**Kick-off: bench micro Vickers hardness tester**

Small metallurgy labs and heat treaters send out their case-depth and thin-layer hardness tests, because instruments of this kind cost too much. We want a bench micro Vickers tester that presses a diamond pyramid into a polished specimen and measures the dent with its own microscope. Plan for 400 a year, at a factory cost of 3,000 euros or less.

**Testing**
- Forces of 10, 25, 50, 100, 200, 300, 500 and 1000 gf, chosen without tools, each within 1.5%.
- The diamond meets the surface at no more than 0.07 mm/s, as the Vickers standard asks. The force is then held for a set 5 to 60 s without the operator.
- The dent appears within 0.05 mm of the middle of the measuring view.
- Diagonals up to 160 µm are measured in steps of 0.25 µm or finer.

**Specimens**
- Up to 95 mm high and 4 kg.
- At the height of the tested surface, 95 mm free from the test point back to the machine.
- Fine positioning over at least 20 x 20 mm, read to 0.02 mm.

**Place**
- A bench space 400 mm wide and 620 mm deep, under a shelf at 620 mm.
- At most 40 kg, so that two people can lift it.
- Indoor lab, on benches that pass on footsteps.

**It must accept**
- Vickers indenters with a 3 x 6 mm shank.
- RMS objectives (20.32 x 0.706), parfocal 45 mm, tube length 160 mm.
- Camera adapters for a 23.2 mm photo tube, with the image 10 mm below its rim.
- 230 V mains through a C14 inlet, and our standard 22 mm emergency stop button.

Electrical safety is to IEC 61010-1. Processes and suppliers are open.

## Design

## What 10 gf demands

At 10 gf, 1.5% is 0.15 gf. Friction of 0.15 under a side force of 1 gf would use all of it, so the smallest force shapes the loading unit. The largest, 9.81 N, hardly loads anything. The elevating drive sees more: 39 N of specimen, about 44 N of screw and stage, and guide friction, so I take 100 N.

## One axis, two users

Weights and microscope both need the line above the test point. The weights keep it. Each objective has a mirror 16 mm above its shoulder, and the other 144 mm of tube length run forward, rising 14° to the eye.

| Choice | Taken | Alternative | Why it loses |
|---|---|---|---|
| Force | Dead weights straight above the diamond | Weights on a beam | Arm ratio and pivot enter the force; balance must hold 0.15 gf |
| | | Driven load cell | 0.15 in 1000 gf is 1 in 6,700; too dear |
| Weight stack | Discs 28 to 70 mm across, 45 mm high | All 28 mm across | 990 g needs 194 mm and passes the shelf |
| Changing stations | Turret, 110 mm across | Straight slide | With 34 mm cells 36 apart it sweeps 178 mm |
| Reading | Filar eyepiece, turret turned by hand | Camera software, driven turret | Cost |
| Frame | Hollow aluminium casting | The same in iron | About 14 kg becomes 37; with 16 kg of other parts, over 40 |
| Controls | Panel in the sloping base | Box alongside | 100 mm more width passes 400 |

## Landing a diamond softly

Seven brass discs stack on a thin shaft. A stepped cup rises 2 mm for each click of the force knob and takes them off from the top, the heaviest first. A spiral cam lifts it 14 mm over seven steps.

A 3 rpm motor turns the loading cam, which lowers a lever under the shaft's cross pin. The cam falls 1.33 mm in half a turn; arms of 95 and 56.7 mm make that 2.2 mm at the shaft. Between two quick ramps lies a slow stretch: 0.115 mm x 0.314 rad/s x 95/56.7 = 0.061 mm/s at most. The diamond lands after 1.0 mm, so the lever drops 1.2 mm clear and the motor no longer touches the load. A 6° wedge on the lever sets the landing point.

The indenter rod hangs on two parallel leaves, 0.1 mm thick, and rubs on nothing. A spring of 0.25 mm wire, 7.75 mm mean diameter and five coils (1.7 gf/mm) carries it, and a threaded cup under the spring trims the smallest force.

## Bringing the dent back

At the 33 mm station radius, 0.05 mm is 0.076 mm at the detent's 50 mm. So a 5 mm ball sits without play in a 4 mm eye of a leaf spring and bears on both flanks of a 120° vee. A wave washer preloads the turret's two bearings. Three jack screws centre each objective on the dent.

The elevating screw could spoil this. With the stage at the top only 54 mm of screw remain in the guide. Its 0.04 mm of play would let the surface, 184 mm higher, swing 0.16 mm each way. A bronze shoe presses the screw to one side with 50 N.

The screw is Tr38x3. At 100 N it needs 100 x 18.25 x (0.026 + 0.155) = 330 N mm, or 4 N at a spoke's end. Its slope of 0.026 is far below friction, so it needs no brake.

## Reading a quarter of a micrometre

The reticles lie 167 mm from the objective's shoulder, where the 40x gives about 44x. The drum moves its line 0.5 mm a turn over 50 divisions: 0.01/44 = 0.23 µm each. The lines part by 8 mm, or 182 µm on the specimen. The eyepiece turns 90° for the second diagonal, and a thumb screw clamps it.

## Materials and processes at 400 a year

This volume pays for a foundry pattern and drilling jigs, but not for die-casting tools. Nearly everything else is turned, milled or laser cut.

| Pieces | Material | Process, and what it asks |
|---|---|---|
| Frame | A356 | Sand cast round one core: 1° draft from the middle plane, 9 mm sides, openings at top, back and bottom; then milled |
| Elevating screw | 42CrMo4 | Turned, nitrided, ground; plain journal below the thread |
| Guide, nut | Cast iron | Turned; guide honed |
| Stage plates | C45 | Milled; table's top ground |
| Chassis | S235 | Laser cut, faced, all holes from one zero |
| Turret disc, lever, cams | 42CrMo4 | Turned or laser cut, milled, nitrided where they wear |
| Nosepiece, shroud, cup, optical block, tubes | 6061-T6 | Turned, milled |
| Leaves | Stainless 301 | Laser cut from hard-rolled strip |
| Weights | Brass C360 | Turned; thickness sets the mass |
| Zero slide, line slide | Brass C360, stainless 304 | Milled; zero slide lapped |
| Panel, key foil | DC01, PC | Laser cut; formed over key pillows |

The lever keeps a tough, unnitrided hub. Its pin is 0.012 mm tight, which in a section only 7 mm high makes a hoop stress of about 210,000 x 0.012/4 x (7² + 4²)/(2 x 7²) = 420 MPa round the bore.

Bought: objectives, diamond, mirrors, splitters, lenses, reticles, crossed-roller guides, 25 mm micrometer heads, bearings, gear motor, sensors, supply, display, inlet and stop button.

## Building from the chassis outward

1. Feet and elevating unit go into the frame from below.
2. Panel, mains parts and electrics plate follow.
3. Turret, lever, motor and force selector are built on the chassis, which is lowered in onto two ring dowels.
4. Optical block, tubes, knob and lamp are added.
5. Shaft, cup and weights go in from above, then the covers close.
6. Stage and eyepiece are built aside and fitted last.

## Check against the brief

| Target | Verdict |
|---|---|
| Eight forces within 1.5% | To be tested; disc volumes give the right masses |
| Chosen without tools | Met: knob with eight clicks |
| Landing at 0.07 mm/s or less | 0.061 calculated at 3 rpm; to be tested, as a motor 16% fast would break it |
| Dwell 5 to 60 s | Missed below 10 s: the diamond lands a quarter turn from the cam's top and lifts half a turn later, 10 s at 3 rpm. Turning back an eighth of a turn after landing would take 2.5 s each way, but the model's control board switches only one of the motor's two leads, so it can't reverse it. A full bridge for both leads, and how the controller finds the turning point between the cam's two sensors, have to be worked out before release. The lever is then only 0.115 x sin 45° x 95/56.7 = 0.14 mm clear, so force and dwell are to be tested with the controller |
| Dent within 0.05 mm | To be tested |
| 0.25 µm steps, 160 µm diagonals | Met: 0.23 and 182 µm; both limits hold from 40x to 50x |
| Specimens 95 mm high | Met: 109 mm |
| 95 mm free behind the point | Met: 106 mm at the tested surface, where the throat's radius cuts into its 127 mm |
| 4 kg | Lifted easily; the stage's tilt is to be tested |
| 20 x 20 mm, read to 0.02 | Met: 25 x 25 mm, 0.01 |
| 400 x 620 x 620 mm | Met: 316 wide, about 346 with the lamp's cable; the mains plug ends 130 right of the middle, which leaves 76 for its cord's bend, where about 50 will do; 555 deep; 558 high, 562 with the eyepiece's drum turned up. A camera and its adapter have 64 left under the shelf; a taller pair won't fit, so the buyer has to be asked for its height |
| 40 kg | Met by estimate: about 30 kg; to be weighed |
| Indenter, objectives, camera, inlet, stop button | All have standard seats; a lens of f -100 mm, 35 below the camera tube's rim, moves the image from 20 to 25 mm above itself, so about 10 below the rim, to be tested with a camera; the 40x's sharpness is to be tested, as the reticles lie 17 mm past the usual image plane, 150 mm from its shoulder |
| Footsteps | Not met by the rubber soles: to keep out even 5 Hz they would have to sag over 20 mm, and they are 3 thick. Softer feet or an isolating plate must be designed, then tested |
| IEC 61010-1 | Frame, electrics plate, supply and both sheet covers are earthed; to be tested |
| 3,000 euros | Not costed: parts and labour are still to be priced at 400 a year; the hand-turned turret, filar eyepiece and sand casting serve it |

Weak spots that stay open:
- Spring and leaves together change the force by about 3 gf/mm. At 10 gf, a surface 0.05 mm out of focus uses the whole tolerance, so the 40x, sharp within a few µm, has to set the focus.
- The weight shaft still slides in a bush, so it must stay clean, dry and plumb. If it rubs by more than 0.15 gf, it needs leaves like the rod's.
- 10 gf on 800 HV steel leaves a 4.8 µm dent. One division is then about 9% of the hardness; will that do for the buyer?
- Two half mirrors pass only 0.5 x 0.5 x 0.5 = 12.5% of the lamp's light to the eye, before other losses. If the view is too dark, the 3 W LED must be stronger.
- Nothing locks the turret under load; turning it then can damage the diamond. A catch that holds it while the lever is down isn't in the model yet and must be added.

design.py (build123d, millimetres) builds the pieces and their assembly, and ends with product, the parts list, where each made piece names the folder of its shop programs. Its other words: bodies: what moves as one, the first standing still; joins: how the copies of a body hold; joints: a tree, each at 0 in the pose drawn; after: joints that move first; flexible: thin and springy; stops: copies that meet at the end of a range; followers: pushed along until they touch; springs: their two ends; cables: drawn only; order: each copy with the way it comes from, and how far; show: about six seconds of the product at work; edge: stands at a table's edge; carries: the load of its use; yearly: how many are made in a year; spec: the ratings, loads, sizes and flows of such a product; drives: what moves each axis; tools: tool points with their payload; harnesses: wires and cables with their ends, holds and runs, cut to length; tolerances: datums, sizes and fits that matter, by piece. Part 1 of 7:

FILE: design.py
"""Micro Vickers hardness tester, 10 to 1000 gf, with a hand-indexed turret and a filar eyepiece. The test axis is x = y = 0."""

import functools
import math
from collections import namedtuple

from build123d import *


LEFT, RIGHT, FRONT, BACK, DOWN, UP = (-1, 0, 0), (1, 0, 0), (0, -1, 0), (0, 1, 0), (0, 0, -1), (0, 0, 1)
SIDES = (-1, 1)
ORIGIN = (0, 0, 0)


def sin(degrees):
    return math.sin(math.radians(degrees))


def cos(degrees):
    return math.cos(math.radians(degrees))


def tan(degrees):
    return math.tan(math.radians(degrees))


def ring(radius, angles, z=0.0, x=0.0, y=0.0):
    """Points on a circle about the z axis, or about (x, y)."""
    return [(x + radius * cos(a), y + radius * sin(a), z) for a in angles]


# Frame. Its outline is given on the parting plane x = 0 and falls away to both sides by the draft.
HALF_WIDTH = 100
DRAFT = 1
EDGE_R = 8
WALL, SIDE_WALL, CAST_R, UNDER_STOCK = 10.5, 9, 2.5, 3.5
UNDERSIDE, HEIGHT = 22, 555
NOSE_Y, BACK_Y = -271, 276
KNEE_Y, KNEE_Z = -86, 150  # where the panel's slope meets the ramp round the elevating screw
SLOPE, RAMP = 21.5, 9.5
THROAT, THROAT_R = 127, 100
CHIN_Y, CHIN_Z = -108, 410.5
BROW_Y, BROW_Z, FOREHEAD_Y = -94, 505, -71
FRAME_OUTLINE = [  # y, z, corner radius
    (NOSE_Y, UNDERSIDE - UNDER_STOCK, 0), (BACK_Y, UNDERSIDE - UNDER_STOCK, 72), (BACK_Y, HEIGHT, 85), (FOREHEAD_Y, HEIGHT, 0), (BROW_Y, BROW_Z, 150), (CHIN_Y, CHIN_Z, 34),
    (THROAT, CHIN_Z, THROAT_R), (THROAT, KNEE_Z + (THROAT - KNEE_Y) * tan(RAMP), THROAT_R), (KNEE_Y, KNEE_Z, 150), (NOSE_Y, KNEE_Z + (NOSE_Y - KNEE_Y) * tan(SLOPE), 16)]
NOSE_BREAK, SIDE_BREAK_X, SIDE_BREAK = 1, 96, 25  # the underside's edges, by which it is lifted, are broken: the nose's chamfer; where the sides' starts, and its angle
INSIDE, FLOOR = HALF_WIDTH - SIDE_WALL, WALL - UNDER_STOCK
FEET = [(s * 80, y) for y in (-254, 196) for s in SIDES]
FOOT_D, FOOT_H, FOOT_RIM, FOOT_CROWN, FOOT_THREAD = 49, 12, (3.5, 7.5), 14, 8
SOLE_D, SOLE_T, SOLE_PROUD, SOLE_SEAT = 30, 3, 1, 30.5  # the rubber under each foot
FOOT_TOP, FOOT_PAD, FOOT_SEAT, FOOT_BORE, FOOT_KNURL = 40, 44, 7, 6, 6.08  # the stud's end, the top of its pad in the frame, its seat in the foot

# Covers
COVER_T, COVER_HALF, COVER_FRONT, COVER_END, COVER_GAP = 4, 93, -68.5, 191, 0.3
COVER_SEAT, COVER_BOW, COVER_CORNERS = HEIGHT - COVER_T, 2, (10, 6)
COVER_SCREWS = [(s * 84, y) for y in (-33, 172) for s in SIDES]  # the rear pair is countersunk
TOP_OPENING, TOP_OPENING_R, OPENING_R = (86, -59, 183), 10, 12  # half width, from y, to y; its corners, and those of the other two
PORT_Y, PORT_RIM, PORT_THROAT, PORT_CAP_D, PORT_CAP_T, PORT_PLUG = -55, 555.5, 14, 32, 1, 6
SHEET = 1.5
REAR_SEAT, REAR_Z, REAR_W, REAR_H = BACK_Y - 3.5, 285, 158, 352
REAR_SCREWS = [(s * 74, z) for z in (-150, 0, 150) for s in SIDES]
BOTTOM_Y, BOTTOM_W, BOTTOM_L = -35, 144, 420
BOTTOM_SCREWS = [(s * 66, y) for y in (-180, 0, 180) for s in SIDES]
COVER_R, REAR_GAP, COVER_THREAD = 8, 1, 11  # the sheet covers' corners, the gap round the rear one, the top cover's threads
LAP = 11  # a cover overlaps its opening by this
VENT, VENT_GRID, VENT_Z = (46, 4), (56, 10, 2, 5), 115  # a slot; a field's pitches and counts; the fields' distance from the cover's middle
PAD_D, PAD_H, PAD_RISE, COVER_BOSS, PLATE_BOSS_D, PLATE_BOSS = 16, 20, 3, 18, 11, 35  # cast pads and bosses for chassis, top cover and electrics plate
FOOT_LUG, CHASSIS_LUG, COVER_LUG = (36, 30, 10, 6), (46, 24, 6, 14), (28, 16, 7, 7)  # width, length, corner, and shift from the screw toward the wall

# Elevating unit: ISO 2904 Tr38x3
SCREW_D, LEAD, SCREW_FOOT, THREAD_TOP, NECK_D = 38, 3, 92, 277, 32
SCREW_GROUND, JOURNAL_L, THREAD_FOOT, RUN_OUT_D, SCREW_CENTRE = SCREW_D - 0.04, 55, 60, 34, 3  # a plain journal below the thread, nitrided and ground in one with the crests; it never leaves the guide
THREAD_DEPTH, THREAD_ROOT, SCREW_CHAMFER = 1.75, 1, 2  # the groove's depth, and its width at the root
LOWER, RAISE = 68, 41
GUIDE_D, GUIDE_TOP = 74, 190
GUIDE_SEAT, BOSS_D, FLANGE_D, FLANGE_T, GUIDE_TAIL, GUIDE_FOOT = 134, 100, 98, 8, 50, 64  # its flange is screwed up against the frame's boss
BOSS_H, RIB_Z, RIB_H, RIB = 55, 138, 45, 8
THROAT_RIB = [(0, RIB_Z), (70, RIB_Z), (144, 215), (144, 330), (112, 375), (0, 340)]  # y, z
GUIDE_SCREWS, GUIDE_THREAD, THRUST_SEAT = ring(43.5, (45, 135, 225, 315)), 13, 65.5
KEY_Z, KEY_W, KEY_FLOOR, KEY_SEAT, KEY_THREAD, KEY_STEM, KEY_HEAD = 156, 8, 14, 32, (10, 1.5), 12.5, (13, 4, 2)
KEYWAY = (KEY_Z - SCREW_FOOT - RAISE - KEY_W / 2, KEY_Z - SCREW_FOOT + LOWER + KEY_W / 2)  # its ends, from the screw's foot
SHOE_D, SHOE_L, SHOE_FLOOR, SHOE_THREAD, SHOE_PLUG, SHOE_SLOT = 12.9, 11, 2.5, (14, 1), (31, 5), (2, 1.5)  # the plug's place from the screw's axis, and its length
SHOE_SPRING = (8, 1.1, SHOE_PLUG[0] - SCREW_GROUND / 2 - SHOE_FLOOR)  # its 50 N hold the screw to one side of the guide, so that the stage can't rock in the running fit
THRUST_BORE, THRUST_D, THRUST_H, THRUST_BALL, THRUST_BALLS = 45, 65, 14, 7.938, 19  # 51109
THRUST_Z, GUIDE_NECK = 166, THRUST_BORE - 0.05  # the guide's neck carries its bore up through the bearing
NUT_Z, NUT_D, NUT_H = 191, 72, 15.5
NUT_SKIRT, NUT_SKIRT_D, NUT_SKIRT_BORE = NUT_Z - THRUST_Z - THRUST_H, 62, THRUST_BORE + 0.1  # it stands on the bearing and runs on the neck
WIPER = (37, THRUST_BORE, 4)  # an oiled felt ring on the guide's neck wipes the crests as they enter
NECK_TOP = NUT_Z - WIPER[2]
KEEPER_Z, KEEPER_T, KEEPER_BORE, KEEPER_ARC, KEEPER_ANGLES, KEEPER_GROOVE = 185.5, 5, 53, 70, (30, 210), 52  # two bronze segments in its groove hold the nut down
KEEPER_PLAY = (0.15, 0.7)  # under them the nut's float; over them room for it to stand on the lowest bearing
KEEPER_FLANKS = [KEEPER_Z - NUT_Z + s * (KEEPER_T / 2 + play) for s, play in zip(SIDES, KEEPER_PLAY)]
KEEPER_SCREWS, KEEPER_SINK = (-20, 20), 0.2  # degrees from a segment's middle; the heads lie so far under the guide's face
SPOKE_D, SPOKE_REACH, SPOKE_Z = 8, 77, 8.5
SPOKE_SEAT, SPOKE_STEM, SPOKE_THREAD = 31, 7.5, 8.5
SPOKE_ANGLES = (0, 90, 180, 270)
OILER, OILER_ANGLE, OIL_WAY = (6, 6, 4), 135, 2  # its diameter, length and ball; its place on the nut; the hole to the thread
WHEEL_POSE = 4
NUT_BORE, NUT_ROOT, NUT_GROOVE = SCREW_D - LEAD, THREAD_ROOT + 0.06, (SCREW_FOOT - NUT_Z + LEAD / 2 + LEAD * WHEEL_POSE / 360) % LEAD
TRIM_D, TRIM_T, TRIM_BORE = 88, 2, GUIDE_D + 0.1
TRIM_Z = KNEE_Z - KNEE_Y * tan(RAMP)

# Stage. Each of its two slides is a tongue, a pair of roller guides and a skirted plate above.
STAGE, STAGE_Z, STAGE_H, STAGE_TRAVEL = 100, 295, 35, 12.5
X_FLOOR, Y_FLOOR = 4.5, 18.5  # the guides' seats above the stage's underside
TONGUE, RAIL_SET_W, RAIL_H, RAIL_L, RAIL_HOLE, RAIL_BORE = 31, 12, 6, 90, 2.5, 2.5
SKIRT = TONGUE + RAIL_SET_W
RAIL_HOLES = [15 * (k - 2.5) for k in range(6)]  # as the guides are sold; four of them take screws
RAIL_SCREWS, RAIL_ACCESS = [RAIL_HOLES[k] for k in (0, 2, 3, 5)], 4.2  # a lower rail's; the holes through which a gib rail is locked under preload
GIB_SCREWS, GIB_SIDES, RAIL_THREAD, RAIL_SINK, BRACKET_THREAD = (-15, 15), (1, -1), 5, 4, 6
FIXTURE_HOLES, FIXTURE_DEPTH = [(s * 30, t * 30) for s in SIDES for t in SIDES], 6
SPRING_LANE, SPRING_PIN, STAGE_PIN, LANE_PLUG, LANE_THREAD = 16, -20, 4, (5, 8), 12  # the spring goes in through the tongue's end, behind a screwed plug
SPRING_SEAT = STAGE / 2 - LANE_PLUG[1]
LANE, LANE_X, STOP_SLOT, PIN_HOLE = (78, 4.4), 2, 4.4, 5.5
LANE_RIB, LANE_RIB_W = (-16, 27), 3  # a rib of the upper plate roofs the lane, and keeps the spring straight
STAGE_SPRING = (4, 0.5, SPRING_SEAT - SPRING_PIN - STAGE_PIN / 2)  # outside, wire, fitted length
SPIGOT_D, SPIGOT_L, SPIGOT_BORE, SPIGOT_LOCK, SPIGOT_NECK, SPIGOT_STEM = 20, 26, 28, 10, 7, 10
MIC_AXIS, MIC_REACH, MIC_STEM, MIC_PITCH = 0.5, 34, 10, 0.5  # its axis above the guides' seat; the bracket's reach
BRACKET_W, BRACKET_BLOCK, BRACKET_DROP, BRACKET_ARM, BRACKET_FOOT, BRACKET_WING = 18, 16, 10, (5.5, 11.5), 7, 18.5
BRACKET_SCREWS = [(s * 15, sum(BRACKET_ARM) / 2) for s in SIDES]

# Turret. Objectives: RMS thread, 45 parfocal, 160 from their shoulder to the tube's end. On the reticles, 7 beyond it, they give 44x and 11x;
# the controller holds each one's factor, taken with a stage micrometer.
FOCUS_Z, PARFOCAL, TUBE_LENGTH, RMS, RMS_PITCH = 371.5, 45, 160, 20.32, 0.706
PARFOCAL_RING = (20.4, 23, 0.15)  # it brings the 10x to the focus of the 40x
TURRET_Y = STATION_R = 33
DISC_Z, DISC_D, DISC_T, DISC_HUB = FOCUS_Z + PARFOCAL, 110, 8, 3.5
DISC_TOP = DISC_Z + DISC_T
LENS_STATIONS, INDENTER_STATION = (270, 90), 180  # 40x, 10x
SHROUD_Z, SHROUD_BEVEL, FLUTES, FLUTE_D, FLUTE_DEPTH = 378, 9, 30, 10, 1
SHROUD_FLOOR, SHROUD_ANGLES, SHROUD_THREAD, LENS_WINDOW, INDENTER_WINDOW = 2, (0, 120, 240), 8, 23, 16
JACK_KEY, DIAMOND_KEY = 5, 3  # the shroud's holes for the keys of the objectives' centring screws and of the diamond's screw
NOSEPIECE_D, NOSEPIECE_T, NOSEPIECE_SCREWS, NOSEPIECE_DOWEL = 104, 17.5, [(s * 27, t * 33, 0) for s in SIDES for t in SIDES], (40, 16, 0)
CELL_D, CELL_BORE, CELL_FLANGE, CELL_NUT, CELL_TRAVEL = 28, 23.4, (34, 1.5), 4.5, 0.5  # each objective's cell is centred on the dent by three jack screws
JACK_SCREW, JACK_Z, JACK_ANGLES, JACK_TIP, JACK_THREAD, JACK_GROOVE = (4, 5), 404 - DISC_Z, (0, 110, -110), 13.1, 21, 25.8  # tip and thread's end count from the cell's axis
JACK_FLAT, NOTCH_W, NOTCH_R, NOTCH_H = 50.5, 13, 3.5, 8.5  # where a jack screw's hole meets the rim aslant, it starts on a notch's flat, so far from the cell's axis
TURRET_BEARING, RACE_D, RACE_BORE, WASHER_BORE, WASHER_T = (12, 24, 6), 15.5, 12.1, 8.2, 3  # 6901; hub, spacer and washer touch its inner ring only
TURRET_BEARINGS_Z = (DISC_TOP + DISC_HUB, 441)
SPACER_Z, WASHER_Z = (z + TURRET_BEARING[2] for z in TURRET_BEARINGS_Z)
SPINDLE_D, SPINDLE_HEAD, SPINDLE_THREAD, SPINDLE_TOP, DISC_BORE = TURRET_BEARING[0] - 0.01, (20, 3), (8, 1), 456, 12.5  # the inner rings slide on, and are clamped
HOUSING_D, HOUSING_FLANGE, HOUSING_FLANGE_T, HOUSING_PILOT, HOUSING_BORE = 34, 54, 6, 28, 21
HOUSING_SCREWS = ring(22, (30, 150, 270))
HOUSING_SEATS = (TURRET_BEARING[1] - 0.01, TURRET_BEARING[1] + 0.01)  # the lower outer ring is pressed in; the upper one slides
WAVE_WASHER, WAVE_H, WAVES = (19, 23.6, 0.4), 1.5, 3  # it lifts the upper outer ring with 70 N, three times the turret's weight and the detent's push
DETENT_R, TURRET_PIN, TURRET_PIN_L, TURRET_PIN_SEAT, OVERRUN = 50, 4, 14, 5, 2
DETENT_BALL, DETENT_VEE, DETENT_DROP, DETENT_VEE_START, DETENT_STATIONS = 5, 120, 0.5, 47, (90, 0, -90)  # the ball drops into a radial vee, and bears on both its flanks
DETENT_VEE_DEPTH, DETENT_Z = DETENT_BALL / 2 * (1 / sin(DETENT_VEE / 2) - 1) + DETENT_DROP, DISC_TOP + DETENT_BALL / 2 - DETENT_DROP
DETENT_LEAF_L, DETENT_LEAF_T, DETENT_TIP, DETENT_EYE, DETENT_SET = 27, 0.8, 10, 4, 0.5  # the seated ball bends the leaf by its set: 11 N, and 21 N between stations
DETENT_LEAF_Z = DETENT_Z + math.sqrt(DETENT_BALL ** 2 - DETENT_EYE ** 2) / 2 - DETENT_SET
DETENT_ROOT, DETENT_CLAMP_T, DETENT_SCREWS = (20, 12), 3, [(s * 5.5, 0, 0) for s in SIDES]
POST_D, POST_FLATS, POST_FLATS_Z, POST_THREAD, POST_STEM, POST_GAP = 14, 12, (-10, -3), (10, 1), 8, 0.3  # the gap is over the lifted ball
POST_Y = TURRET_Y + DETENT_R
STOP_ANGLE = 2 * math.degrees(math.asin((POST_D + TURRET_PIN) / 4 / DETENT_R)) + OVERRUN
TURRET_PINS = ring(DETENT_R, (90 + STOP_ANGLE, 270 - STOP_ANGLE))
TURRET_SENSOR = ring(DETENT_R, [-STOP_ANGLE], y=TURRET_Y)[0][:2]  # over the second pin when the indenter is in front
HOLDER_W, HOLDER_H, HOLDER_BACK, HOLDER_SINK = 42, 15.5, 15.2, 4.5
HOLDER_SCREWS, HOLDER_DOWELS = ([(s * x, 11.7) for s in SIDES] for x in (12.5, 17.5))
MIRROR = (12, 13, 2)
TIP_Z, ROD_FOOT, ROD_TOP, ROD_D, ROD_THREAD, ROD_STROKE = FOCUS_Z + 0.5, 378, 416, 3, 7, 2
ROD_NOSE, SHANK, SHANK_LOCK = (8, 8), (3, 6), 4
LEAVES_Z, LEAF_T = (ROD_FOOT + ROD_NOSE[1], 410.5), 0.1  # the rod hangs on two parallel leaves, together 1.3 gf/mm, and rubs on nothing
LEAF_L, LEAF_EYE, LEAF_ROOT, LEAF_BAND, LEAF_WINDOW = 62, 9, (8, 15), 3, (8, 60)  # its length and its window's ends count from the rod
LEAF_SCREWS, LEAF_CLAMP_T = [(0, s * 4, 0) for s in SIDES], 2
SPOOL_D, SPOOL_BORE, SPOOL_FLANGE, SPOOL_PILOT = 5.5, ROD_D + 0.1, (14, 1), (7.4, 0.8)
CHANNEL_W, CHANNEL_HALF, CHANNEL_R, CHANNEL_FLOOR = 17, 42, 4, LEAVES_Z[1] - SPOOL_FLANGE[1] - ROD_STROKE  # the upper leaf's room in the nosepiece
TRIMMER_Z, TRIMMER_L, TRIMMER_THREAD, TRIMMER_HEAD = 388.5, 16.5, (12, 1), (16, 2.5)  # a turn trims the force by 1.7 gf; it has two each way
TRIMMER_BORES, TRIMMER_SEAT = (6.5, 8.1, 9), (14, 14.8)  # round the spool, the spring's seat, round the spring; the seat's floor and top
CAP_Z, CAP_TOP, CAP_D, CAP_FOOT, CAP_HOLE, CAP_THREAD, TOP_BALL, TOP_BALL_SEAT = LEAVES_Z[1] + LEAF_T, 447.5, 6, 11, 8, 6.5, 3, 2
ROD_SPRING_Z = (TRIMMER_Z + TRIMMER_SEAT[0], LEAVES_Z[1] - SPOOL_FLANGE[1])
ROD_SPRING = (8, 0.25, ROD_SPRING_Z[1] - ROD_SPRING_Z[0])

# Chassis and loading unit
PAD_Z, CHASSIS_T, CHASSIS_HALF, CHASSIS_FRONT, CHASSIS_BACK = 451, 8, 74, -46, 178
DECK, POST_FOOT = PAD_Z + CHASSIS_T, DISC_TOP + DETENT_BALL + POST_GAP - PAD_Z
CHASSIS_SCREWS, CHASSIS_WASHER = [(s * 66, y) for y in (0, 124) for s in SIDES], (6.4, 12, 1.6)
RING_DOWEL, RING_DOWEL_SEAT, RING_DOWELS = (6.4, 8, 10), 4, CHASSIS_SCREWS[::3]  # round two of the screws, they locate the chassis in the frame
DOWEL, DOWEL_L, DOWEL_DEPTH = 3, 10, 6.5  # a pair locates each block on the chassis
DOWEL_SLOT = 1  # the second dowel of a pair stands in a slot, so much longer than wide
BRASS = 0.0085  # g/mm3
WEIGHT_GRAMS = (15, 25, 50, 100, 100, 200, 500)  # on 10 gf of shaft: 25, 50, 100, 200, 300, 500 and 1000 gf
WEIGHT_D = [28 + 7 * k for k in range(7)]
WEIGHT_BORE, WEIGHT_CONE, COLLAR_TOP = 4.4, 1, 488
WEIGHT_T = [round((g / BRASS + math.pi * (d - 2 * WEIGHT_CONE / 3) * WEIGHT_CONE ** 2 / 2) / (math.pi / 4 * (d ** 2 - WEIGHT_BORE ** 2)), 2) for g, d in zip(WEIGHT_GRAMS, WEIGHT_D)]
WEIGHT_Z = [COLLAR_TOP + sum(WEIGHT_T[:k]) for k in range(7)]
CUP_STEP, LEDGE_CLEAR = 2, 1.5  # the cup's rise for each force; a ledge's room under the top weight in use
CUP_RISE = 7 * CUP_STEP
WEIGHT_FREE = [LEDGE_CLEAR + CUP_STEP * (6 - k) for k in range(7)]  # the cup's rise until it takes each weight
CUP_Z, CUP_TOP, CUP_D, CUP_FLAT, CUP_BORES = 471.5, 534.5, 84, 41, [23] + [d + 2 for d in WEIGHT_D]
CUP_PIN, CUP_PINS_Z, CUP_PIN_SEATS, CUP_PIN_ROOM, LID_THREAD = 4, (486, 519.5), (6, 4), 1.5, 7
LID_D, LID_T, LID_FLAT, LID_SPIGOT, LID_GUIDE, LID_SCREWS = CUP_D + 2, 2, CUP_FLAT - 0.5, 1, 4.1, ring(39, (45, 225))
SHAFT_D, SHAFT_FOOT, SHAFT_TOP, SHAFT_BUSH = 3.95, CAP_TOP - TOP_BALL_SEAT + TOP_BALL + 0.5, 550.5, (4, 8, 8)
COLLAR_D, COLLAR_FOOT, COLLAR_FLANGE, CROSS_PIN, CROSS_PIN_Z = 8, 464, (14, 7.6), 2, 468.5
FORK_T, FORK_W, FORK_TOP, FORK_SLOT, FORK_THREAD, FORK_SCREWS = 6, 20, 538, CUP_PIN + 0.1, 9, (-6, 6)
FORK_X = CUP_FLAT + 0.1 + FORK_T / 2
LEVER_Y, LEVER_Z, LEVER_H, LEVER_W, LEVER_EYE, LEVER_HOLE = 95, 465.5, 7, 10, 16, 10
LEVER_NOSE, LEVER_WAIST, LEVER_TAIL, LEVER_PIN_L, LEVER_MOUTH = 9, 16, 8, 30, 4.6  # from the eye's centre to its end, and to the shank; past the cam; the pivot's pin, and its lead-in
TRANSIT_LEVER, TRANSIT_BRIDGE, TRANSIT_HOLE = (0, 19), (12, 7), 5.5  # holes in the support block for the M4 transit screws of lever and bridge, which are out in use
LEVER_VEE = LEVER_Z + LEVER_H / 2 - CROSS_PIN_Z + CROSS_PIN / math.sqrt(2)  # its depth
LEVER_BEARING, LEVER_FLANGE, LEVER_FLANGE_X = (4, 9, 4), (10.3, 1), 10  # F684; it slides into the block, and its flange sits in the counterbore
PIVOT_HALF, PIVOT_SPAN, PIVOT_H, PIVOT_GATE, PIVOT_HOLE, PIVOT_SCREWS = 22, (-9, 14), 14, (LEVER_W + 0.4, 11.5), 11, [(s * 16, 9) for s in SIDES]
PIVOT_DOWELS = [(s * 9.5, 10) for s in SIDES]
LEVER_PIN, LEVER_SEAT = LEVER_BEARING[0] + 0.008, LEVER_BEARING[1] + 0.01  # the middles of m6 and H7: the hardened pin is a light fit in the inner rings
LEVER_BORE = LEVER_PIN - 0.012  # 420 MPa round the hub, and 2.7 kN to press
TAPPET_SLOPE, TAPPET_TRAVEL, TAPPET_TAB_T, TAPPET_WASHER = 6, 5, 3, (3.2, 7, 0.5)  # slid back by 1, the wedge lifts the weight shaft by 0.18
TAPPET_TAB, TAPPET_FACE, TAPPET_SCREWS = -39, (-10.5, 7), (-30, -22.5)  # along the lever, from the cam's axis
CAM_Y, CAM_Z, CAM_R, CAM_W, CAM_X, CAM_HUB, TRIGGER_D, TRIGGER_R = 155, 494, 17, 9, -5, (16, 17), 5, 11.5
CAM_APPROACH, CAM_CREEP, CAM_RELEASE, CAM_RAMP, CAM_RPM = 0.48, 0.23, 0.62, 40, 3  # its falls in half a turn; the diamond lands between the two ramps, at 0.06 mm/s
CAM_ARM = (CAM_Y - LEVER_Y) * cos(TAPPET_SLOPE) - (CAM_Z - LEVER_Z) * sin(TAPPET_SLOPE)
LEVER_SWING = math.degrees((CAM_APPROACH + CAM_CREEP + CAM_RELEASE) / CAM_ARM)
SHAFT_DROP = LEVER_Y * tan(LEVER_SWING)
MOTOR_X, MOTOR_OFFSET, MOTOR_SHAFT, MOTOR_FLAT, MOTOR_BOSS = -12, 7, 6, 2.5, 12
GEARBOX_L, MOTOR_L, MOTOR_TAGS = 29, 60, 6
MOTOR_HOLES = ring(15.5, range(30, 360, 60), y=-MOTOR_OFFSET)  # in the motor's own frame
MOTOR_SCREWS = MOTOR_HOLES[::2]
MOTOR_PLATE, MOTOR_PLATE_W, MOTOR_PLATE_TOP, MOTOR_FOOT, MOTOR_FOOT_L, MOTOR_FOOT_SCREWS, CAM_LOCK = 5.5, 40, 28, 6, 18, [(-10, s * 14) for s in SIDES], 7.5
SENSOR_D, SENSOR_L, SENSOR_FACE, SENSOR_GAP, SENSOR_HOLE, TRIGGER_L = 8, 40, 15, 0.5, 8.4, 16
TURRET_SENSOR_Z = DISC_TOP - TURRET_PIN_SEAT + TURRET_PIN_L + SENSOR_GAP
SENSOR_PLATE_X, SENSOR_PLATE_T, SENSOR_PLATE_W, SENSOR_PLATE_H, SENSOR_FOOT, SENSOR_FOOT_SCREWS = 23, 3, 44, 47, 35, [(16, 0), (28, 0)]

# Force selector
KNOB_Y, KNOB_Z, KNOB_D, KNOB_END, KNOB_STEM_X, KNOB_HOLE = 64, 511, 40, 123, 55, 17
DIAL_D, DIAL_SPAN, DIAL_TICK, KNOB_CENTRE, KNOB_POINTER = 37.5, (0.5, 10), 3.5, (5, 2), (5, 18)  # from the frame's side; the hole in its end; the pointer's radii
POINTER_W, POINTER_DEPTH = 1, 0.3
KNOB_STEP, FORCE_SHAFT_D, FORCE_SHAFT_X, FORCE_FLAT, FORCE_FLAT_L, HUB_D = 45, 8, (-59, 68), 3, 6, 16
SPIRAL_LOCK, WHEEL_LOCK, KNOB_LOCK = -10, 23.3, 61  # the set screws
FORCE_BUSH, MAGNET, KNOB_STOP = (FORCE_SHAFT_D, 12, 12), (6, 3), 3
ARM_Y, ARM_T, ARM_H, ARM_PIN, ARM_EYE = 108, 6, 10, 6, 6.1
ARM_Z = CUP_PINS_Z[1] + CUP_RISE / 2
ARM_DIP = math.degrees(math.atan(CUP_RISE / 2 / ARM_Y))
CHEEK_IN, CHEEK_OUT, BLOCK_FLOOR, SUPPORT_SPAN, SUPPORT_H, TUNNEL = 35.5, 47.5, 494, (-16, 52), 75, (46, 21)
SUPPORT_SHOULDER, SUPPORT_HORN = 11, (16, 28)  # above the force shaft; the pivot's horn, at its top and its foot
ARM_TAIL, FINGER_TIP, FINGER_H, FINGER_BEND = 7, 6, 6, (14, 22)  # past the pivot; past the cup's pin; from that pin to the bend's ends
ARM_X = CHEEK_OUT + 0.2 + ARM_T / 2
BLOCK_SCREWS, BLOCK_SINK, BLOCK_DOWELS = [(s * 29.5, y) for y in (86, 108) for s in SIDES], 2, [(s * 41, 97) for s in SIDES]
BRIDGE_Y, BRIDGE_L, BRIDGE_W, BRIDGE_T, FOLLOWER_R, FOLLOWER_THREAD, FOLLOWER_SLOT = KNOB_Y - ARM_Y, 2 * ARM_X + 9, 24, 6, 2.25, (2, 16), (1, 1.5)
BRIDGE_SCREWS = [(s * ARM_X, BRIDGE_Y + y) for y in (-5.5, 5.5) for s in SIDES]
SPIRAL_LOW, SPIRAL_HIGH = (ARM_Z - KNOB_Z - FOLLOWER_R + s * BRIDGE_Y * sin(ARM_DIP) for s in (1, -1))
SPIRAL_W = 8
WHEEL_D, WHEEL_T, WHEEL_HUB, WHEEL_GROOVE_R, WHEEL_GROOVE = 32, 8, 8, 10.5, (KNOB_STOP + 0.1, 3, 0.5)
WHEEL_X = CHEEK_IN - 0.2 - WHEEL_T
Plunger = namedtuple("Plunger", "d length ball stroke seat")
KNOB_DETENT = Plunger(6, 14, 3.5, 1, 90)  # the seat is its dimples' angle
PLUNGER_GAP, PLUNGER_SET = 0.2, 0.15  # its body stands off by the first; its seat pushes the ball back by the second
ANGLE_BOARD, ANGLE_HOLES, ANGLE_SPACER, ANGLE_THREAD = 23, [(s * 8, -8) for s in SIDES], 15, 7

# Microscope. Places along the inclined beam count from the test axis.
TILT, BEAM_Z, BEAM_D = 14, 432.5, 12
BEAM = (0, -cos(TILT), sin(TILT))
BLOCK_HALF, BLOCK_BACK, BLOCK_FOOT, BLOCK_TOP, BLOCK_FACE, BLOCK_WING = 18, -21.5, 428, 468, 82, (30, 6)
BLOCK_LIP, BLOCK_CHIN = 17, 8  # its face ends so far below the beam, and falls back by so much
OPTICS_SCREWS, OPTICS_DOWELS = ([(s * 24.5, y) for y in rows for s in SIDES] for rows in ((-40, -27), (-33.5,)))
SIDE_TUBE_D, SIDE_TUBE_BORE, SIDE_TUBE_SEAT, SIDE_WINDOW, LAMP_Y = 18, 11, 12.5, 9, -33  # its seat ends so far past the beam
LAMP_Z, PORT_Z = (BEAM_Z - y * tan(TILT) for y in (LAMP_Y, PORT_Y))
LAMP_TUBE_L, CAMERA_TUBE_L, LAMP_CUT, CAMERA_CUT = 128, round(PORT_RIM - PORT_Z, 2), 45, 45 + TILT / 2
LAMP_TUBE_D, CAMERA_TUBE_D, CAMERA_SHOULDER = 20, 26, round(BLOCK_TOP - PORT_Z, 2)  # each stands on the block with its shoulder
LENS_D, LENS_SEAT, LENS_THIN, GLASS = 12, 12.1, 1.5, 1.517  # a lens's least thickness, and its refractive index
CONDENSER_F, CONDENSER_SEAT = 15, 2.5  # it images the LED in the objective
CAMERA_F, CAMERA_SEAT = -100, 35.5  # it moves the image up to 10 below the port's rim, where a camera's 0.5x C-mount adapter takes it
LAMP_LOCK_X, LAMP_LOCK_SINK, CAMERA_LOCK_Z = -13, 10, 461
TUBE_SCREW, TUBE_DIMPLE = (4, 8), 3  # its cone point sits in a dimple of the tube, and sets the splitter's angle
EYE_SEAT = TUBE_LENGTH - (BEAM_Z - DISC_Z)
EYE_TUBE_D, EYE_TUBE_BORE, EYE_THREAD, EYE_STEM, EYE_BORE, EYE_SPIGOT_L, EYE_GROOVE = 30, 16, (24, 1), 9, 23.2, 28, 14
EYE_DEPTH, EYE_GROOVE_W, EYE_NUT, EYE_CORE = EYE_SPIGOT_L + 2, 4.2, EYE_STEM + 1, EYE_STEM + 3
EYE_SPIGOT_D, EYE_LEAD_IN = EYE_BORE - 0.05, (1.5, 20)  # the lead-in's length and angle
EYE_BAND, EYE_CLAMP, EYE_CLAMP_HEAD = (36, 20), (4, 10), (16, 3.5)  # a thumb screw in the tube's band clamps the spigot's groove with 0.5 N m; eased, it keeps the eyepiece in
EYE_RING, EYE_RING_Z, EYE_RING_W = (20, 1.8), -7, 2.4  # a greased O-ring, squeezed 11%, damps the eyepiece while it is turned
EYE_GROOVES = [[z + s * width / 2 for s in SIDES] for z, width in ((-EYE_GROOVE, EYE_GROOVE_W), (EYE_RING_Z, EYE_RING_W))]
LAMP_X, LAMP_L, LAMP_W, LAMP_BELOW, LAMP_ABOVE, LAMP_LID, LAMP_WALL, LAMP_ROOF, LAMP_CORNER = -114, 48, 50, 40, 25.5, 3, 6, 8, 6.5
LAMP_NECK, LAMP_SCREWS = (40, -LAMP_X - HALF_WIDTH), (-14.5, 14.5)  # it is screwed to the frame's side, clear of the lamp tube
CENTRING_THREAD, CENTRING_DROP, CENTRING_OUT, CENTRING_HEAD = (4, 0.7), 6, 12, (9, 6)
CARRIER_D, CARRIER_L, CENTRING_R, CENTRING_SPAN, CENTRING_TRAVEL = 30, 14, 1.5, (8, 25), 1  # the thread's ends count from the screw's ball
CARRIER_FACE, CARRIER_RIM, CARRIER_NECK, CARRIER_CONE = 20, 2.5, 3, 30  # the screws bear on its cone, and wedge it against the lid
CARRIER_POCKET, CARRIER_PLUG = (5, 2), (6, 6)  # the spring's seat and the radius of its floor; the screw above the spring
CARRIER_SPRING = (4.8, 0.6, LAMP_ABOVE - CARRIER_PLUG[1] - CARRIER_POCKET[1])
LAMP_LID_SCREWS, LAMP_LID_THREAD = [(s * (LAMP_W / 2 - 4), z) for z in (4 - LAMP_BELOW, LAMP_ABOVE - 4) for s in SIDES], 7
LAMP_CABLE, LAMP_CABLE_AT, LAMP_CABLE_OUT, GROMMET_D = 4.6, (7, -26), (-cos(55), 0, -sin(55)), 13
LAMP_PLUG_OUT, LAMP_PLUG_END = (0, -sin(35), -cos(35)), (20, 0, 21)
LAMP_SOCKET_Y, LAMP_SOCKET_Z, LAMP_SOCKET_WALL, LAMP_SOCKET_HOLE = 125, 410, 3, 12.2

# Filar eyepiece, in its own frame: z toward the eye from the tube's end
BOX_W, BOX_H, BOX_D, BOX_BACK, BOX_FRONT = 67, 43, 19, 4, 4
ROOM_SPAN, ROOM_H, ROOM_R, ROOM_TOP, FILAR_Z, BARREL_HOLE = (-26, 28), 32, 2, BOX_D - BOX_FRONT, 10, 10.2
ROOM_HELD = 0.015  # plus or minus, on the room's depth
BOX_SCREWS, BOX_SCREW_THREAD = [(s * 29.5, t * 17.5) for s in SIDES for t in SIDES], 6
ZERO_SPAN, ZERO_TRAVEL, LINE_L, LINE_W, LINE_TRAVEL, LINE_FLOOR, LINE_POCKET = (-20, 25), 2.5, 24, 20, 4, 7, (-18, 19.5)
FIXED_LINE, MOVING_LINE = (s * LINE_TRAVEL / 2 for s in SIDES)  # they meet with the drum screwed home, and part by 8; the fixed one is set from -4.5 to 0.5
FILAR_SCREW, FILAR_PITCH, FILAR_HEAD, FILAR_SPRING = 4, 0.5, 5.5, (3, 0.4, 24)
RETICLE, RETICLE_CORNER, WINDOW_L = (22, 12), 1.5, 20  # its line crosses its middle; the slides' windows leave the field clear wherever in it the lines stand
RETICLE_T, RETICLE_GAP, SLIDE_PLAY, SLIDE_CORNER = 1, 0.1, 0.02, 1.5  # the lines face each other across the gap
RETICLE_SINK = 0.15  # on its cement, the fixed reticle stays under the floor on which the line slide runs
RETICLE_LEDGE = LINE_FLOOR - RETICLE_SINK - RETICLE_T
ZERO_SPRINGS, LINE_SPRINGS = [(s * 12.5, FILAR_Z) for s in SIDES], [(s * 7.5, 11) for s in SIDES]
ZERO_NECK_END, ZERO_KNOB_END, ZERO_KNOB_D, BARREL_END, BARREL_R = 51, 64, 18.5, 63, 10.5
DRUM_X, DRUM_GRIP, DRUM_END, DRUM_D, DRUM_LIP, DRUM_BEVEL, DIVISIONS, DIVISION_L = 56, 66, 85, 32, 12, 10, 50, 4
DRUM_HOME, SCALE_TICKS, INDEX_LEAD, LINE_WIDTH = DRUM_X - LINE_TRAVEL, (-16, 11), 1, 0.2  # the lip at zero; the degrees that whole and half millimetres span, on either side of the index line
SCALE = [(DRUM_HOME + k * FILAR_PITCH, SCALE_TICKS[k % 2]) for k in range(round(2 * LINE_TRAVEL / FILAR_PITCH) + 1)]  # a tick for each turn
ZERO_NECK_D, BARREL_NECK, BARREL_FOOT, BARREL_RING, BARREL_RING_SPAN = 15, 9.5, 20.5, 24, (45, 50)
SLEEVE_BORE, SLEEVE_END, SLEEVE_LOCK = 12, BARREL_END - 0.5, 47.8
NECK_STEM, BARREL_STEM, BARREL_NUT, KNOB_SEAT, ZERO_LOCK, DRUM_LOCK = 7, 5.5, 14, 3, 57.5, 71
BOX_THREAD, STEM_THREAD = (20, 0.75), (8, 0.5)  # ocular and spigot; neck and barrel
OCULAR_COLLAR, OCULAR_COLLAR_END, OCULAR_D, OCULAR_END, EYE_CUP, FIELD = 36, 27, 32, 47, (27, 3), 10
DIOPTRE_THREAD, DIOPTRE_TRAVEL, OCULAR_FLOOR, OCULAR_FOOT, OCULAR_PLAY = (16, 0.75), 2.5, 24, 18, 0.1  # 4 dioptres each way
OCULAR_F, EYE_LENS_Z, LENS_SPACER = 40, 41.6, 17.25  # a Ramsden pair of f 25, 10x, focused on the reticles
RING_THREAD, RING_L, RING_NUT, RING_CORE, RING_SLOT = (13, 0.5), 2, 2.3, 3.1, (1, 0.7)

# Panel, in its own frame: y up the slope, z = 0 on its face
PANEL_Y, PANEL_W, PANEL_L, PANEL_T, PANEL_SINK, PANEL_GROOVE = -171, 138, 135, 2, 1, 4
PANEL_OPENING, PANEL_R, PANEL_CUT, STUD_HOLE = (113, 128), 4, 14, 5  # the frame's opening, its corners and depth
PANEL_STUDS = [(s * 63, t * 50) for s in SIDES for t in SIDES]
LCD_Y, LCD_WINDOW, LCD_SPACER, PANE = 31, (78, 29), 9, (86, 37, 1)
LCD_SOCKET = (-34, -12, -8.6)  # its mouth
LCD_HOLES = [(s * 46.5, t * 27.5) for s in SIDES for t in SIDES]
FOIL_Y, FOIL_W, FOIL_L, FOIL_R, FOIL_T, PILLOW_H, PILLOW_RIM = -32, 117, 67, 2, 0.3, 0.6, 0.4
KEY_PITCH, KEY_STROKE, DIGIT_KEY, WIDE_KEY = 18.7, 0.25, (12, 9), (16.5, 11)
DIGIT_KEYS = [((k - 2.5) * KEY_PITCH, -9) for k in range(6)] + [((k - 2) * KEY_PITCH, -20.5) for k in range(5)]
FUNCTION_KEYS = [(k * KEY_PITCH, y) for y in (-33.5, -49) for k in (-2.5, -1.5, 1.5, 2.5)]
RUN_KEYS = [(k * KEY_PITCH, y) for y in (-33.5, -49) for k in (-0.5, 0.5)]
KEYS = DIGIT_KEYS + FUNCTION_KEYS + RUN_KEYS
KEY_HOLE, KEY_HEIGHT = 6, 9.5  # the panel's hole under a pillow; a switch with its button
KEY_BOARD_W, KEY_BOARD_SPAN, KEY_BOARD_HOLE, KEY_SPACER, PCB = 110, (-63, -2), 3.7, 7, 1.6
KEY_BOARD_HOLES = [(s * x, y) for x, y in ((50, -20.5), (2 * KEY_PITCH, -59)) for s in SIDES]

# Mains parts in the right wall, and the electrics plate in the column
STOP_Y, STOP_Z, STOP_HOLE, STOP_LABEL, STOP_STROKE = 75, 112, 22.3, 2.5, 4
STOP_WALL, STOP_LAND = 3.5, 0.5  # the wall and the label's land, of which the button clamps 5 at most
STOP_TABS = [(s * 5, t * 12) for t in SIDES for s in SIDES]
INLET_Y, INLET_Z, INLET_CUT, INLET_SCREWS, INLET_T, INLET_MOUTH, ROCKER_Y, ROCKER_TILT = 165, 116, (27.5, 47.5), (-20, 20), 3, -13.5, 14, 9
INLET_TABS = [(-7, INLET_MOUTH - 2), (7, INLET_MOUTH - 2), (0, INLET_MOUTH + 2)] + [(s * 4, ROCKER_Y + t * 3.5) for s in SIDES for t in SIDES]
PLATE_Y, PLATE_Z, PLATE_W, PLATE_H, PLATE_T = 152, 270, 130, 240, 2
PLATE_SCREWS, PLATE_THREAD = [(s * 58, z) for z in (-30, 75) for s in SIDES], 10  # x, and z from the plate's middle
SUPPLY_AT, SUPPLY_HOLES, EARTH_AT = (-20, -75), (-27.5, 27.5), (48, -105)
BOARD_AT, BOARD_W, BOARD_H, BOARD_RISE, STANDOFF_D = (0, 40), 100, 90, 8, 4.2
BOARD_HOLES = [(s * 45, t * 40) for s in SIDES for t in SIDES]
FRAME_EARTH, REAR_EARTH, BOTTOM_EARTH = (0, 66, GUIDE_SEAT), (20, 72), (0, 150)  # the earth studs of the casting and of the two sheet covers
EARTH_D, EARTH_RING = 4, 0.8  # a stud's thread, and a ring terminal's thickness
EARTH_ROD, EARTH_ROD_SEAT, EARTH_THREAD = 30, 10, 12  # the casting's stud hangs from a boss over the bottom opening, faced bare with the guide's seat
TIE_MOUNT, TIE_BRIDGE, TIE_SLOT = (19, 1.5), (9, 4.5), (4, 1.5)  # width and height of each

# The frame's openings for what passes its walls
PORT_HOLE, TURRET_HOLE, EYE_HOLE, LAMP_HOLE, INLET_R = CAMERA_TUBE_D + 1, DISC_D + 4, EYE_TUBE_D + 1, LAMP_TUBE_D + 1, 2
STOP_ROOM, LAMP_SOCKET_ROOM = 44, 30  # where the wall is thinned
PORT_CUT, TURRET_CUT, EYE_CUT, SIDE_CUT, REAR_CUT = 18, 50, 30, SIDE_WALL + 3, 9  # how deep each is cut to break through
FLOOR_HOLES = [(x, BOTTOM_Y + y, UNDERSIDE) for x, y in BOTTOM_SCREWS]

GRIP = 0.02  # a press fit's interference
NIP = 0.01  # a set screw reaches so far into a sliding fit's bore

# Metric screws: pitch, clearance hole, cap head's diameter, hexagon socket
METRIC = {2: (0.4, 2.4, 3.8, 1.5), 2.5: (0.45, 2.9, 4.5, 2), 3: (0.5, 3.4, 5.5, 2.5), 4: (0.7, 4.5, 7, 3), 5: (0.8, 5.5, 8.5, 4), 6: (1, 6.6, 10, 5), 8: (1.25, 9, 13, 6), 10: (1.5, 11, 16, 8)}
NUTS = {3: (5.5, 2.4), 4: (7, 3.2), 6: (10, 3), 8: (13, 4), 12: (18, 6)}  # across flats, height; thin nuts from M6
LOCK_WASHER, TOOTHED_WASHER = (4.6, 7.6, 0.9), (4.3, 8, 0.5)  # DIN 127 B and DIN 6798 A, M4


# ---- Features. Each works on the piece that is being built.

LOW = (Align.CENTER, Align.CENTER, Align.MIN)
HIGH = (Align.CENTER, Align.CENTER, Align.MAX)


def at(point, way=UP, x=None):
    """The place at a point, with its z axis along way."""
    return Plane(point, x_dir=x, z_dir=way).location


def against(way):
    return tuple(-v for v in way)


def moved(point, way, distance):
    return tuple(p + distance * v for p, v in zip(point, way))


def level(points, z):
    return [(p[0], p[1], z) for p in points]


def outward(points, shift):
    """Points (x, y), moved away from the middle plane."""
    return [(x + math.copysign(shift, x), y) for x, y in points]


def outline(points):
    """A sketch through corners (u, v), or (u, v, radius) where they are rounded."""
    with BuildSketch() as sketch:
        Polygon(*[p[:2] for p in points], align=None)
        for u, v, radius in (p for p in points if len(p) > 2 and p[2]):
            fillet(sketch.vertices().sort_by_distance((u, v, 0))[0], radius)
    return sketch.sketch


def turned(profile):
    """Adds a profile of (r, z) corners, revolved about z."""
    revolve(Plane.XZ * outline(profile), Axis.Z)


def relief(pitch):
    """The width of the groove that ends a thread."""
    return max(1.6 * pitch, 1.2)


def threaded(d, pitch, shoulder, end):
    """The (r, z) corners of a thread, from its relief at a shoulder to its chamfered end."""
    way, root = math.copysign(1, end - shoulder), d / 2 - 0.7 * pitch
    start = shoulder + way * relief(pitch)
    return [(root, shoulder), (root, start), (d / 2, start), (d / 2, end - 0.7 * way * pitch), (root, end)]


def across(profile, x0, x1, mode=Mode.ADD):
    """A profile of (y, z) corners, extruded from x0 to x1."""
    extrude(Plane.YZ.offset(x0) * outline(profile), x1 - x0, dir=RIGHT, mode=mode)


def block(x0, x1, y0, y1, z0, z1, mode=Mode.ADD):
    with Locations(((x0 + x1) / 2, (y0 + y1) / 2, (z0 + z1) / 2)):
        Box(abs(x1 - x0), abs(y1 - y0), abs(z1 - z0), mode=mode)


def pocket(width, length, radius, depth, place, mode=Mode.SUBTRACT):
    """A rounded rectangle that runs from a place along its z axis."""
    with BuildSketch() as sketch:
        RectangleRounded(width, length, radius)
    extrude(place * sketch.sketch, depth, mode=mode)


def slot(length, width, depth, place):
    """A round-ended slot along a place's x axis, cut along its z axis."""
    with BuildSketch() as sketch:
        SlotOverall(length, width)
    extrude(place * sketch.sketch, depth, mode=Mode.SUBTRACT)


def dowel_slot(d, pair):
    """The sketch of the slot for the second of two dowels. It points at the first, so that their distance needn't match."""
    first, second = level(pair, 0)
    with BuildSketch() as sketch:
        SlotOverall(d + DOWEL_SLOT, d)
    return at(second, UP, moved(second, first, -1)) * sketch.sketch


def boss(d, length, points=(ORIGIN,), way=UP, mode=Mode.ADD):
    with Locations(*[at(p, way) for p in points]):
        Cylinder(d / 2, length, align=LOW, mode=mode)

def drill(d, depth, points=(ORIGIN,), way=UP):
    boss(d, depth, points, way, Mode.SUBTRACT)


def ream(d, depth, points=(ORIGIN,), way=UP):
    """Holes that a dowel or bush is pressed into."""
    drill(d - GRIP, depth, points, way)


def locate(d, depth, pair):
    """A hole and a slot that slip over two dowels."""
    drill(d, depth, level(pair[:1], 0))
    extrude(dowel_slot(d, pair), depth, mode=Mode.SUBTRACT)


def tap(d, depth, points, way):
    """A blind thread, with its core hole two and a half pitches deeper."""
    pitch = METRIC[d][0]
    drill(d, depth, points, way)
    drill(d - pitch, depth + 2.5 * pitch, points, way)


def clear(d, depth, points, way, sink=0.0):
    """Clearance holes for a screw, counterbored so deep for its cap head."""
    drill(METRIC[d][1], depth, points, way)
    if sink:
        drill(METRIC[d][2] + 0.5, sink, points, way)


def countersink(d, depth, points, way):
    clear(d, depth, points, way)
    with Locations(*[at(p, way) for p in points]):
        Cone(1.12 * d, 0, 1.12 * d, align=LOW, mode=Mode.SUBTRACT)


def dimple_d(plunger):
    """The mouth of the conical seat that a plunger's ball drops into."""
    half = plunger.seat / 2
    return 2 * tan(half) * (plunger.ball / 2 * (1 / sin(half) - 1) + plunger.stroke - PLUNGER_GAP - PLUNGER_SET)


def dimple(d, points, way, angle=90):
    with Locations(*[at(p, way) for p in points]):
        Cone(d / 2, 0, d / 2 / tan(angle / 2), align=LOW, mode=Mode.SUBTRACT)


def socket(flats, depth, z):
    """A hexagon socket down from z."""
    with BuildSketch(Plane.XY.offset(z)) as sketch:
        RegularPolygon(flats / 2, 6, major_radius=False)
    extrude(sketch.sketch, -depth, mode=Mode.SUBTRACT)


def ball_ended(radius, profile):
    """Adds a ball about the origin that runs on upward into a profile of (r, z) corners."""
    with BuildSketch(Plane.XZ) as section:
        with BuildLine():
            CenterArc((0, 0), radius, -90, 90)
            Polyline((radius, 0), *profile, (0, -radius))
        make_face()
    revolve(section.sketch, Axis.Z)


def hub(d, end, face):
    """Adds a hub along z, from a face to its end, with an eased root."""
    ease = math.copysign(0.5, end - face)
    turned([(0, face), (d / 2 + 0.5, face), (d / 2, face + ease), (d / 2, end), (0, end)])


def ticks(radius, z0, z1, count, width=0.3, depth=0.2, start=0.0):
    """Lines along z, engraved in a cylinder."""
    with Locations((0, 0, z0)), PolarLocations(radius, count, start):
        Box(2 * depth, width, z1 - z0, align=LOW, mode=Mode.SUBTRACT)


def thread_groove(root, mouth, width, levels):
    """Cuts a right-hand 30 degree groove between two radii, so wide at its root: one turn of the lead at each level."""
    flare = width / 2 + abs(mouth - root) * tan(15)
    section = [(root, -width / 2), (mouth, -flare), (mouth, flare), (root, width / 2)]
    with BuildPart() as turn:
        with BuildLine():
            path = Helix(LEAD, LEAD, min(root, mouth))
        sweep(Plane.XZ * outline(section), path, is_frenet=True)
    with Locations(*[(0, 0, z) for z in levels]):
        add(turn.part, mode=Mode.SUBTRACT)


# ---- Frames of reference of the modules

PANEL_UP = (0, -sin(SLOPE), cos(SLOPE))
PANEL = at((0, PANEL_Y, KNEE_Z + (PANEL_Y - KNEE_Y) * tan(SLOPE)), PANEL_UP, RIGHT) * Pos(0, 0, -PANEL_SINK)
TRIM_UP = (0, -sin(RAMP), cos(RAMP))
TRIM = at((0, 0, TRIM_Z), TRIM_UP, RIGHT)
HANDWHEEL = Pos(0, 0, NUT_Z) * Rot(0, 0, WHEEL_POSE)
TURRET = Pos(0, TURRET_Y, DISC_Z)
ARMS = Pos(0, ARM_Y, ARM_Z) * Rot(ARM_DIP, 0, 0)
EYE = at(moved((0, 0, BEAM_Z), BEAM, EYE_SEAT), BEAM, RIGHT)
LAMP = Pos(LAMP_X, LAMP_Y, LAMP_Z)
MOTOR = at((MOTOR_X, CAM_Y, CAM_Z), RIGHT, FRONT)
BUTTON = at((HALF_WIDTH, STOP_Y, STOP_Z), RIGHT, BACK)
INLET = at((HALF_WIDTH, INLET_Y, INLET_Z), RIGHT, UP)
PLATE = at((0, PLATE_Y, PLATE_Z), BACK, RIGHT)  # its y axis points down
SUPPLY, BOARD, EARTH = Pos(SUPPLY_AT[0], -SUPPLY_AT[1], PLATE_T), Pos(BOARD_AT[0], -BOARD_AT[1], PLATE_T + BOARD_RISE), (EARTH_AT[0], -EARTH_AT[1], 0)  # on the plate
REAR, BOTTOM = at((0, REAR_SEAT, REAR_Z), BACK, RIGHT), Pos(0, BOTTOM_Y, UNDERSIDE - SHEET)
X_SLIDE, Y_SLIDE = Pos(0, 0, STAGE_Z + X_FLOOR), Pos(0, 0, STAGE_Z + Y_FLOOR) * Rot(0, 0, -90)  # x toward the micrometer


def on(place, *point):
    """A point of a module's frame, in the frame that the module stands in."""
    return tuple((place * Pos(*point)).position)


def on_knob_axis(x):
    return at((x, KNOB_Y, KNOB_Z), RIGHT, BACK)


def on_filar_axis(x, way):
    return EYE * at((x, 0, FILAR_Z), way, UP)


# ---- Standard parts


@functools.cache
def cap_screw(d, length):
    """ISO 4762."""
    head, flats = METRIC[d][2:]
    with BuildPart() as part:
        turned([(0, -length), (0.38 * d, -length), (d / 2, 0.12 * d - length), (d / 2, 0), (head / 2, 0), (head / 2, 0.9 * d), (0.45 * head, d), (0, d)])
        socket(flats, 0.55 * d, d)
    return part.part


@functools.cache
def button_screw(d, length):
    """ISO 7380."""
    with BuildPart() as part:
        turned([(0, -length), (0.38 * d, -length), (d / 2, 0.12 * d - length), (d / 2, 0), (0.95 * d, 0), (0.95 * d, 0.1 * d), (0.75 * d, 0.4 * d, 0.6 * d), (0.38 * d, 0.55 * d), (0, 0.55 * d)])
        socket(0.6 * d, 0.33 * d, 0.55 * d)
    return part.part


@functools.cache
def flat_screw(d, length):
    """ISO 10642."""
    with BuildPart() as part:
        turned([(0, -length), (0.4 * d, -length), (d / 2, 0.1 * d - length), (d / 2, -0.62 * d), (1.12 * d, 0), (0, 0)])
        socket(0.62 * d, 0.44 * d, 0)
    return part.part


@functools.cache
def set_screw(d, length):
    """ISO 4026."""
    with BuildPart() as part:
        turned([(0, -length), (0.38 * d, -length), (d / 2, 0.12 * d - length), (d / 2, 0), (0, 0)])
        socket(d / 2, 0.39 * min(length, 2 * d), 0)
    return part.part


def cone_screw(d, length):
    """ISO 4027."""
    with BuildPart() as part:
        turned([(0, -length), (d / 8, -length), (d / 2, 3 * d / 8 - length), (d / 2, 0), (0, 0)])
        socket(d / 2, 0.6 * d, 0)
    return part.part


def thumb_screw(d, length, head, height):
    """DIN 653."""
    r = head / 2
    with BuildPart() as part:
        turned([(0, -length), (0.4 * d, -length), (d / 2, 0.1 * d - length), (d / 2, 0), (r - 0.4, 0), (r, 0.4), (r, height - 0.4), (r - 0.4, height), (0, height)])
        ticks(r, 0, height, 46, 0.5, 0.3)  # knurl
    return part.part


def threaded_rod(d, length):
    """DIN 976."""
    with BuildPart() as part:
        turned([(0, -length), (0.38 * d, -length), (d / 2, 0.12 * d - length), (d / 2, 0), (0, 0)])
    return part.part


@functools.cache
def dowel(d, length):
    """ISO 2338."""
    with BuildPart() as part:
        boss(d, length)
        chamfer(part.edges().filter_by(GeomType.CIRCLE), d / 10)
    return part.part


@functools.cache
def ring_dowel(bore, d, length):
    """A hollow dowel that a screw passes through."""
    with BuildPart() as part:
        boss(d, length)
        chamfer(part.edges().filter_by(GeomType.CIRCLE), d / 20)
        drill(bore, length)
    return part.part


@functools.cache
def spring_pin(d, length):
    """ISO 8752, as fitted; its slot faces -y."""
    with BuildPart() as part:
        turned([(0.3 * d, 0), (0.4 * d, 0), (d / 2, 0.45), (d / 2, length - 0.45), (0.4 * d, length), (0.3 * d, length)])
        block(-0.06 * d, 0.06 * d, -d, 0, 0, length, Mode.SUBTRACT)
    return part.part


@functools.cache
def steel_ball(d):
    """ISO 3290."""
    with BuildPart() as part:
        Sphere(d / 2)
    return part.part


def o_ring(bore, cord):
    with BuildPart() as part:
        Torus((bore + cord) / 2, cord / 2)
    return part.part
